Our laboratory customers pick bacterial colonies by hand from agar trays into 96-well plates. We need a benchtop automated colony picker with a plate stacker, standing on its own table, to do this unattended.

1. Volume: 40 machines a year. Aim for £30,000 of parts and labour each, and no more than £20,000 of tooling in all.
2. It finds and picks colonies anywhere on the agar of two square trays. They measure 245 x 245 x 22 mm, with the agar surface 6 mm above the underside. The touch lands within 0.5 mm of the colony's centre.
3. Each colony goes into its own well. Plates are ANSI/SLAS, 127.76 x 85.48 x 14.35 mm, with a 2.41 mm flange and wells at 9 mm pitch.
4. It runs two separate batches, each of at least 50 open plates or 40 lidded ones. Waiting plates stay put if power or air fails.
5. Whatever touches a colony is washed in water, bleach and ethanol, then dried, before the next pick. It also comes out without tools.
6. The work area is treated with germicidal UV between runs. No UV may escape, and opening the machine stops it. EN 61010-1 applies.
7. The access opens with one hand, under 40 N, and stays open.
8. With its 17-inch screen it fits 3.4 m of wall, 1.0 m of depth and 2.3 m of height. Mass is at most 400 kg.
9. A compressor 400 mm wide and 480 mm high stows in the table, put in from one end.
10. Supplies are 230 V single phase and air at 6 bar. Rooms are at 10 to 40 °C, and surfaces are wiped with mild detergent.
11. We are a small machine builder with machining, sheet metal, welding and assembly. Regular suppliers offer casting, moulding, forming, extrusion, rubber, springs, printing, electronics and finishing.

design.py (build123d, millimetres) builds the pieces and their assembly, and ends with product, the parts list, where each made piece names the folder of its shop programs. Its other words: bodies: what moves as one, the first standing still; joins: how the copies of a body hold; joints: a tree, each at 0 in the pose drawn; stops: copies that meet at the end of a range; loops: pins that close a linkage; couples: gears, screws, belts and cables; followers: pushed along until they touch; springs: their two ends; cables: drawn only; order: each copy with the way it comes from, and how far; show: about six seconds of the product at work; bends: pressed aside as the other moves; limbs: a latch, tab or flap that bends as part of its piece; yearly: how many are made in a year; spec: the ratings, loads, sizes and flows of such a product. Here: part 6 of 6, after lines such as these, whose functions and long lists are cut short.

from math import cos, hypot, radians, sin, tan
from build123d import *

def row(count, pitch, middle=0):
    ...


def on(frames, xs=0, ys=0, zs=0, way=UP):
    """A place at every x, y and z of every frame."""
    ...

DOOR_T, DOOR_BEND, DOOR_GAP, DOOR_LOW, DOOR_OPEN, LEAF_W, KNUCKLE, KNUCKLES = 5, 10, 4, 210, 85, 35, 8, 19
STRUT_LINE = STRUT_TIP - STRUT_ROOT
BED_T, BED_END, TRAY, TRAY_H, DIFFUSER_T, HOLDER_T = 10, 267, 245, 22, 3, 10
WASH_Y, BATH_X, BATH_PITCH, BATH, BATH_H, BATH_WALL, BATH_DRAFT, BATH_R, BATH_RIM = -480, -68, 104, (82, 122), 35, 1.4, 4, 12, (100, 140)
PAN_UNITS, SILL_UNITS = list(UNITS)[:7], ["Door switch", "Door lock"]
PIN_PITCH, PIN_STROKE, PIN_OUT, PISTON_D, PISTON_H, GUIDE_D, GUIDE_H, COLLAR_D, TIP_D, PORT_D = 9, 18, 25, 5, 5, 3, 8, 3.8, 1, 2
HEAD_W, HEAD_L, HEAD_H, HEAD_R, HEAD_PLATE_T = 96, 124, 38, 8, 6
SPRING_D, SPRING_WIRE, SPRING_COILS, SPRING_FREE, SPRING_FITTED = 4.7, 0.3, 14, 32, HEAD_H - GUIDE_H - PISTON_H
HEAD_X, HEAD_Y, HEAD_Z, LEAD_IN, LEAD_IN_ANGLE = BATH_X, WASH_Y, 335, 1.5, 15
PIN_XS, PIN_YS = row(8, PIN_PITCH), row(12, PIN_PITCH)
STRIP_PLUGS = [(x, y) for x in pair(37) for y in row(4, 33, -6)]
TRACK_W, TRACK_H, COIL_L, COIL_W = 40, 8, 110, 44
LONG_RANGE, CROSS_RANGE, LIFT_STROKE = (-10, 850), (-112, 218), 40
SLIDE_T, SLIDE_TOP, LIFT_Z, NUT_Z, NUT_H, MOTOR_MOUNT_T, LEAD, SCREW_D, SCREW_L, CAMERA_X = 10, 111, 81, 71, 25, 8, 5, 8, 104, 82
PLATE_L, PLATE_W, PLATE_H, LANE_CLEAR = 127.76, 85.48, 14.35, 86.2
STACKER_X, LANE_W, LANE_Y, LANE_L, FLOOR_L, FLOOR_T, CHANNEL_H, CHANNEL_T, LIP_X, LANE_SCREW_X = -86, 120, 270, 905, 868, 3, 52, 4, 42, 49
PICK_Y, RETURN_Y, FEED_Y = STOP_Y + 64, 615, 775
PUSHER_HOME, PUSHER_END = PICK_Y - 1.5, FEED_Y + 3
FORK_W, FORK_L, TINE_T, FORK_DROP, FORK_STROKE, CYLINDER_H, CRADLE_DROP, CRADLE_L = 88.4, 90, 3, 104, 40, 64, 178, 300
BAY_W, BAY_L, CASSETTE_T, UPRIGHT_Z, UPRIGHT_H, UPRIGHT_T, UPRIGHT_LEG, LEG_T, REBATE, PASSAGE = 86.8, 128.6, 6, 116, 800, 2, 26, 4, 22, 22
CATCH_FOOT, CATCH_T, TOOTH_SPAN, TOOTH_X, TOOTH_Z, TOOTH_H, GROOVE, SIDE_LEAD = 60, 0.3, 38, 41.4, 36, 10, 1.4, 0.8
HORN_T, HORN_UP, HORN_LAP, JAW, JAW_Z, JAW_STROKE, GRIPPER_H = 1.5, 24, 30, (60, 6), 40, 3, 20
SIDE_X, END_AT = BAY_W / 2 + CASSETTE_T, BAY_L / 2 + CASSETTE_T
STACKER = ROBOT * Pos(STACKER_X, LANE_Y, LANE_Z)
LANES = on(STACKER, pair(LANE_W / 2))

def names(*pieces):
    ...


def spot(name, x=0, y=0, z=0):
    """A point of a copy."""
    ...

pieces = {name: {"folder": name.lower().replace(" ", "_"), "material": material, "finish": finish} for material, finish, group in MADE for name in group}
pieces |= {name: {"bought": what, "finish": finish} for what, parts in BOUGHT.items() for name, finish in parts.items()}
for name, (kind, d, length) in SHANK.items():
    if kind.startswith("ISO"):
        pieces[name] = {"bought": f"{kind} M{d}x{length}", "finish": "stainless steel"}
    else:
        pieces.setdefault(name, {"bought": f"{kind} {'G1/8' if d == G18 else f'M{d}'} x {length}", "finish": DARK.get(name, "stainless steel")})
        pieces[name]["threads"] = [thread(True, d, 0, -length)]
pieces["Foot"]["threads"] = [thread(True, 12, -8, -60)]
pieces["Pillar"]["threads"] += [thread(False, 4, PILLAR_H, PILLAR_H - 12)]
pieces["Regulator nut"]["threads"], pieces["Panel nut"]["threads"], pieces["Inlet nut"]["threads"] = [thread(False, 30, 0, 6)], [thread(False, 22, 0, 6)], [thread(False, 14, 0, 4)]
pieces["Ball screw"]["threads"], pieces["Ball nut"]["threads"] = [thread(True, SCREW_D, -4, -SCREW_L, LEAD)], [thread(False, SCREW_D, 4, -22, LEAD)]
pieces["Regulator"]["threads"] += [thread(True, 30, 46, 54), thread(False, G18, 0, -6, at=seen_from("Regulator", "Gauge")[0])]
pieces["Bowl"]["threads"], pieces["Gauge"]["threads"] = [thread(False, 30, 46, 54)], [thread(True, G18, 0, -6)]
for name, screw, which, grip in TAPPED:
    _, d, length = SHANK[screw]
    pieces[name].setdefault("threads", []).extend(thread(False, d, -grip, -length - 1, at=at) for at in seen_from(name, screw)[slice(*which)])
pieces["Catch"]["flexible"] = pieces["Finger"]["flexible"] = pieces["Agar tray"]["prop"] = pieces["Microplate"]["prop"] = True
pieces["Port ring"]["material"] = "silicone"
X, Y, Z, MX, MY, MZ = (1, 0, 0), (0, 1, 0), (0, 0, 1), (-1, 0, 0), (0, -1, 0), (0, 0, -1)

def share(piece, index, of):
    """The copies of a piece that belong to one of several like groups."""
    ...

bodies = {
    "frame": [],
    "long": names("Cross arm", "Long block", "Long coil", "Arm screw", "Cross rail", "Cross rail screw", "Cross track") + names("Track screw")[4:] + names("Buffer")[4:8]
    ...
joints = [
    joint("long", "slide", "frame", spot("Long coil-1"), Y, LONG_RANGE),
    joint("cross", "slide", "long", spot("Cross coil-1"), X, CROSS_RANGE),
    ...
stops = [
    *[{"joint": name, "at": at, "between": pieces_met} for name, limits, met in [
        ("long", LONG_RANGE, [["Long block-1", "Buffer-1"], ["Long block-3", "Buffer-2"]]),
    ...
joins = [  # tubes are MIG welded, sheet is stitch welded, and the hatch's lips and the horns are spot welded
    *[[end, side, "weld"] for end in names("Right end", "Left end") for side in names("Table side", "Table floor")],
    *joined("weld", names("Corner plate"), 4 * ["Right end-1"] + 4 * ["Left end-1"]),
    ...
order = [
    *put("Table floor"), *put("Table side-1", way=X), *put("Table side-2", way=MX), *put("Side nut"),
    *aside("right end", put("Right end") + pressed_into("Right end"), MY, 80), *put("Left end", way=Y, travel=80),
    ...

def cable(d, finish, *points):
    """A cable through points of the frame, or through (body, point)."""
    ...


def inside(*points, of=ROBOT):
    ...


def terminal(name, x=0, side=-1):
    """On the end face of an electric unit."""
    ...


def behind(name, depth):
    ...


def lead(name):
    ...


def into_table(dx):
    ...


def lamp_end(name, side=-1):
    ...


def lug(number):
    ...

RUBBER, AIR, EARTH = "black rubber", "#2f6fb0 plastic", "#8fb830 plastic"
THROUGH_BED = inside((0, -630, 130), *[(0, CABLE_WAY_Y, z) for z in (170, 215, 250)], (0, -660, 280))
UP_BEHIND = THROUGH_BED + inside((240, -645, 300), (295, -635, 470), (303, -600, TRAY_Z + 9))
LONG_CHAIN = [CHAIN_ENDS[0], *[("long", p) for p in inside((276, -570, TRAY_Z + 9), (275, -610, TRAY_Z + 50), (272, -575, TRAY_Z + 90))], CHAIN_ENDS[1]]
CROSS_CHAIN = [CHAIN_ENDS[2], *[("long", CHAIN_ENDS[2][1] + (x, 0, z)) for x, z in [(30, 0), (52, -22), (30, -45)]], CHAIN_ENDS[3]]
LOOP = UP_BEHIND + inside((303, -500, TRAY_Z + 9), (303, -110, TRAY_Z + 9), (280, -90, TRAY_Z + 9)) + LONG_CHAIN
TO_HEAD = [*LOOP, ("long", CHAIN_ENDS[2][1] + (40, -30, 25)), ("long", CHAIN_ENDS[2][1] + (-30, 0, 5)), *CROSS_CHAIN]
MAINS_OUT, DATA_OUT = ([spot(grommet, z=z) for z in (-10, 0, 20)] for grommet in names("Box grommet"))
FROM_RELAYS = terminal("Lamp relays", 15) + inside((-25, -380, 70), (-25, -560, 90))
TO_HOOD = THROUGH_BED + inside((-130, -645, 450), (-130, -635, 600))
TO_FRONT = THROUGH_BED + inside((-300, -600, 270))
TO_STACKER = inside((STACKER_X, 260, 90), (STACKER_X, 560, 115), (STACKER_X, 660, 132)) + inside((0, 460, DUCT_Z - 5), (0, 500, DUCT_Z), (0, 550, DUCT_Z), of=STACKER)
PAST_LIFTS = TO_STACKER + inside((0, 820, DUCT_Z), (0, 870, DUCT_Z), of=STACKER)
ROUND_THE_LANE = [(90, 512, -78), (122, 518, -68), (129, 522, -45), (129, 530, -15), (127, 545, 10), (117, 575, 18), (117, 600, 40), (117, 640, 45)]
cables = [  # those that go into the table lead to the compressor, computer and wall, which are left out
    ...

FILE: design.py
    cable(9, RUBBER, *lead("Data plug-1"), *into_table(8)),
    cable(13, "#8c8378 plastic", *lead("Data plug-2"), *into_table(19)),
    # Inside, each is a lead with all the cores that its load needs
    cable(7, RUBBER, *behind("Inlet-1", 20), *behind("Isolator-1", 45)[:1]),
    *[cable(6, RUBBER, *behind("Isolator-1", 45)[:1], *behind(outlet, 20)[::-1]) for outlet in names("Outlet")],
    cable(7, RUBBER, *behind("Isolator-1", 45)[:1], *MAINS_OUT, *terminal("Supply", 30)[::-1]),
    cable(6, RUBBER, *behind("Isolator-1", 45)[:1], *MAINS_OUT, *terminal("Safety relay")[::-1]),
    cable(3, EARTH, *behind("Inlet-1", 20), *lug(4)[::-1]),
    *[cable(3, EARTH, *lug(1), *way, *lug(i)[::-1]) for i, way in [
        (2, inside((150, -600, 110), (0, -420, 135))), (3, TO_HOOD + inside((-110, -400, 625))), (4, MAINS_OUT[::-1]), (5, inside((120, -620, 170)))]],
    cable(6, RUBBER, *terminal("Supply", -30, 1), *terminal("Safety relay", 0, 1)[::-1]),
    cable(6, RUBBER, *terminal("Safety relay", 0, 1), *terminal("Controller", 40, 1)[::-1]),
    cable(4, RUBBER, *terminal("Supply", -10, 1), *inside((-50, -300, 60)), *terminal("Controller", 20, 1)[::-1]),
    cable(6, RUBBER, *terminal("Safety relay", 0, 1), *terminal("Lamp relays")[::-1]),
    cable(4, RUBBER, *terminal("Controller", 0, 1), *terminal("Lamp relays", -15)[::-1]),
    *[cable(6, RUBBER, *behind(socket, 20), *DATA_OUT, *inside((180, -600, 120)), *terminal("Controller", 40)[::-1]) for socket in names("Data socket")],
    cable(4, RUBBER, *terminal("Safety relay", 0, 1), *inside((30, -295, 70)), spot("Valve board-1", -22, -35, 8), spot("Valve board-1", -22, -22, 6)),
    cable(4, RUBBER, *terminal("Safety relay", 0, 1), *inside((170, -290, 70)), *terminal("Dump valve", 8)[::-1]),
    cable(4, RUBBER, *terminal("Controller", 0, 1), *inside((30, -285, 60)), spot("Valve board-1", 10, -35, 20), spot("Valve board-1", 10, -22, 10)),
    cable(5, RUBBER, spot("Valve board-1", 0, 22, 10), spot("Valve board-1", 0, 35, 20), *terminal("Valve block")[::-1]),
    cable(6, AIR, *behind("Air inlet-1", 20)[:1], *MAINS_OUT, *inside((130, -580, 90), (135, -340, 70), (185, -230, 60)), *terminal("Dump valve", -6)[::-1]),
    cable(6, AIR, *terminal("Dump valve", 0, 1), *terminal("Valve block", 20)[::-1]),
    cable(6, AIR, *terminal("Valve block", 26, 1), *terminal("Head regulator", 0, 1)[::-1]),
    cable(6, AIR, *terminal("Head regulator"), *inside((200, -540, 90)), *TO_HEAD, ("lift", spot("Air fitting-1", 0, 40, 40)), ("lift", spot("Air fitting-1", z=14))),
    *[cable(3, AIR, *terminal("Valve block", x, 1), *TO_STACKER[:-1], *inside(*[(side * u, y, z) for u, y, z in ROUND_THE_LANE], of=STACKER),
            *[spot(gripper, way * u, CASSETTE_T + 3 + y, 0) for u, y in [(57, 14 * way * -side), (52, 0), (JAW[0] / 2, 0)]])
      for x, side, way, gripper in zip(row(4, 12), (-1, -1, 1, 1), (-1, 1, 1, -1), names("Gripper"))],
    *[cable(5, RUBBER, *terminal("Controller", -30, 1), *TO_STACKER, *[spot(cylinder, side * u, 32, z) for u, z in [(60, 80), (35, 32), (14, 30)]])
      for side, cylinder in zip((1, 1, -1, -1), names("Cylinder"))],
    *[cable(3, RUBBER, *terminal("Controller", -30, 1), *TO_STACKER[:1], *inside((31, -30, -60), (31, 0, -35), of=lane), spot(sensor, 0, -35, 14), spot(sensor, 0, -12, 12))
      for lane, sensor in zip(on(LANES, [0, 0]), names("Plate sensor"))],
    cable(16, "black plastic", *LONG_CHAIN), cable(16, "black plastic", *CROSS_CHAIN),
    cable(5, RUBBER, *terminal("Controller"), *LOOP, *[("long", spot("Long coil-1", COIL_L / 2 + x, y, z)) for x, y, z in [(45, 120, 19), (35, 20, 18), (0, 0, 16)]]),
    cable(5, RUBBER, *terminal("Controller"), *TO_HEAD, *[("cross", spot("Cross coil-1", COIL_L / 2 + x, 0, z)) for x, z in [(30, 50), (25, 18), (0, 16)]]),
    *[cable(5, RUBBER, *terminal("Controller"), *TO_HEAD, (body, end)) for body, end in [
        ("cross", spot("Lift motor-1", 21, 0, 50)), ("lift", spot("Camera-1", 0, 21, 15)), ("lift", spot("Pin board-1", 12, 69, 9))]],
    *[cable(4, RUBBER, *[("lift", p) for p in (spot("Pin board-1", x, y, 8), spot("Pin board-1", x * 1.5, y, 12), spot("Pin board-1", x * 1.5, y, -12), spot(strip, 0, y, 30))])
      for (x, y), strip in zip(STRIP_PLUGS, names("Valve strip"))],
    *[cable(4, RUBBER, *terminal("Controller", -30, 1), *PAST_LIFTS, spot(axis, 0, LANE_L + 10, -20), spot(axis, 0, LANE_L + 8, 15), spot(axis, 0, LANE_L - 5, 20)) for axis in names("Belt axis")],
    *[cable(3, RUBBER, *terminal("Controller", -30, 1), *PAST_LIFTS, spot(button, 0, -35, -30), spot(button, 0, -11, -24)) for button in names("Lane button")],
    *[cable(3, RUBBER, *terminal("Controller", -30), *TO_FRONT, *behind(lamp, 30)[::-1]) for lamp in names("Lamp")],
    cable(4, RUBBER, *terminal("Safety relay"), *TO_FRONT, *behind("Stop switch-1", 35)[::-1]),
    cable(4, RUBBER, *terminal("Safety relay"), *TO_FRONT, *behind("Key switch-1", 30)[::-1]),
    *[cable(4, RUBBER, *terminal("Safety relay"), *TO_FRONT, *terminal(switch)[::-1]) for switch in SILL_UNITS],
    *[cable(5, RUBBER, *terminal("Lamp relays", 15), *inside((-20, -340, 85), (-20, -400, 115)), *lamp_end(tube)) for tube in names("Light tube")],
    cable(5, RUBBER, *FROM_RELAYS, *TO_HOOD, *lamp_end("UV tube-1", 1)),
    cable(3, RUBBER, *terminal("Supply"), *THROUGH_BED, *inside((231, -570, 258)), spot("Dryer fan-1", 0, -20, 5)),
    cable(3, RUBBER, *terminal("Supply"), *UP_BEHIND[:-1], spot("Roof fan-1", 40, 0, 12)),
]


def act(name, move, ends, grip, at, by, curve):
    what = "joint" if move in bodies else "mate"
    return {"act": name, what: move, "from": ends[0], "to": ends[1], "grip": grip, "at": spot(grip, *at), "hold": "Table top-1", "by": by, "curve": curve, "source": "worked"}


acts = [
    act("turn the isolator", "isolator", (0, 90), "Isolator handle-1", (18, 0, 26), ["cam spring of the bought switch"], [[0, 0], [25, 400], [45, 0], [65, -250], [90, 0]]),
    act("door", "door", (0, DOOR_OPEN), "Handle-1", (0, 0, 26), names("Strut tube"), [[0, 13], [20, 3], [40, -6], [DOOR_OPEN, -16]]),
    act("lift out a bath", "wash bath", (0, 40), "Bath-1", (0, BATH_RIM[1] / 2 - 3, BATH_H), ["weight"], [[0, 3], [40, 3]]),
    act("lay in a tray", "bioassay tray", (30, 0), "Agar tray-1", (-TRAY / 2, 0, TRAY_H - 4), ["weight"], [[30, -4], [0, -4]]),
    act("plate in nest", "plate", (FORK_STROKE, 0), "Microplate-1", (0, -PLATE_L / 2 + 2, PLATE_H - 3), [["Finger-1", "Microplate-1"]], [[FORK_STROKE, -0.6], [9, -0.6], [7, 2], [0, 2]]),
    act("undo the thumbscrew", "thumbscrew", (0, 8 * 360), "Thumbscrew-1", (10, 0, 5), [["Nylon washer-1", "Holster-1"]], [[0, 300], [30, 10], [8 * 360, 5]]),
    act("slide out the head", "head", (0, HEAD_W + 10), "Head body-1", (-HEAD_W / 2, 0, 6 - HEAD_H), [["Seal plate-1", "Head plate-1"], "preload of the O-rings behind the seal plate"], [[0, 70], [5, 60], [HEAD_W - 10, 4], [HEAD_W + 10, 2]]),
    act("slacken the cassette knob", "knob", (0, 720), "End knob-1", (10, 0, 6), [["End knob-1", "Cassette end-3"]], [[0, 300], [30, 10], [720, 5]]),
    act("lift out a cassette", "cassette", (0, 100), "Upright-3", (BAY_W / 2 + LEG_T, END_AT - 10, 300), ["weight"], [[0, 24], [100, 24]]),
    act("press the stop", "stop", (0, 5), "Stop button-1", (0, 0, 29), ["latch of the bought switch"], [[0, 5], [3, 20], [4, 8], [5, 20]]),
]
DIP, PICK = (360 * drop / LEAD for drop in (38, 29))  # the pins go into a well; a fired pin touches the agar, the rest clear the tray's rim
CATCH_ROOT, RETURN_CATCHES, FEED_CATCHES = 13, (1, 2), (3, 4, 7, 8)

product = {
    "name": "Colony picker with plate stacker",
    "yearly": 40,
    "pieces": pieces,
    "bodies": bodies,
    "joins": joins,
    "joints": joints,
    "stops": stops,
    "loops": [{"between": [f"strut rod {i}", "door"], "at": spot(f"Strut rod-{i}", STRUT_LINE.length), "axis": Y} for i in (1, 2)],
    "couples": [{"follows": "lift", "drive": "spindle", "ratio": -LEAD / 360, "between": ["Ball nut-1", "Ball screw-1"]}],
    "springs": [{"copy": spring, "from": ["head", spot(spring)], "to": ["head" if i else "pin", spot(spring, z=SPRING_FITTED)]} for i, spring in enumerate(names("Pin spring"))],
    "bends": [["Finger-1", "Microplate-1"]],
    "limbs": [{"name": f"catch {i}", "of": f"Catch-{i}", "box": [(-CATCH_FOOT / 2, CATCH_ROOT, -1), (CATCH_FOOT / 2, TOOTH_Z + 8, 1)], "at": spot(f"Catch-{i}", y=CATCH_ROOT),
               "axis": Y if i % 2 else MY, "range": [0, 12], "with": [f"Tooth-{i}", *share("Tooth screw", i - 1, 8)]} for i in RETURN_CATCHES + FEED_CATCHES],
    "followers": [{"joint": f"catch {i}", "between": [f"Tooth-{i}", horn], "toward": -1} for i, horn in zip(FEED_CATCHES, names("Horn"))],
    "cables": cables,
    "order": order,
    "show": [
        {"move": {"door": DOOR_OPEN}, "light": True, "seconds": 1.2},
        {"move": {"long": 300, "cross": 70}, "seconds": 0.7}, {"move": {"spindle": PICK}, "seconds": 0.3},
        {"move": {"pin": PIN_STROKE}, "seconds": 0.2}, {"move": {"pin": 0, "spindle": 0}, "seconds": 0.3},
        {"move": {"long": LANE_Y + PICK_Y - HEAD_Y, "cross": STACKER_X - LANE_W / 2 - HEAD_X}, "seconds": 0.9},
        {"move": {"spindle": DIP}, "seconds": 0.3}, {"move": {"spindle": 0}, "seconds": 0.3},
        {"move": {"long": 0, "cross": 0, "pusher 1": RETURN_Y - PICK_Y, "pusher 2": FEED_Y - PUSHER_HOME}, "seconds": 1.2},
        {"move": {"spindle": DIP, "fork 1": FORK_STROKE, "plate": FORK_STROKE - 0.5, "catch 1": 5, "catch 2": 5, "fork 4": TOOTH_Z + 1.5}, "seconds": 0.6},
        {"move": {"catch 1": 0, "catch 2": 0, "fork 4": TOOTH_Z + 1.5 - PLATE_H}, "seconds": 0.3}, {"move": {"jaw 3": 1, "jaw 4": 1}, "seconds": 0.2}, {"move": {"fork 4": 0}, "seconds": 0.3}],
    "spec": {
        "size": [None, None, 2050], "grams": 346000, "volts": 230, "watts": 300, "range_c": [10, 40],
        "mates": [["Lane floor-1", "SBS nest"], ["Head body-1", "pitch 9"], ["Microplate-1", "SBS plate"], ["Microplate-1", "wells 96"]],
        "wetted": ["Pin-1", *names("Bath")], "meets": ["water", "ethanol", "bleach"],
        "work": [{"drive": "spindle", "by": "motor", "out": "lift", "travel": LIFT_STROKE, "newtons": 50, "rated": 200}],
        "loads": [{"on": "Shelf-1", "newtons": 50, "way": MZ}, {"in": "Manifold-1", "bar": 6}],
        "flows": [{"of": "air", "bar": 2, "in": spot("Air fitting-1", z=12), "out": spot("Head plate-1", PIN_XS[0], PIN_YS[0], 1), "bore": 1.5}],
        "acts": acts},
}
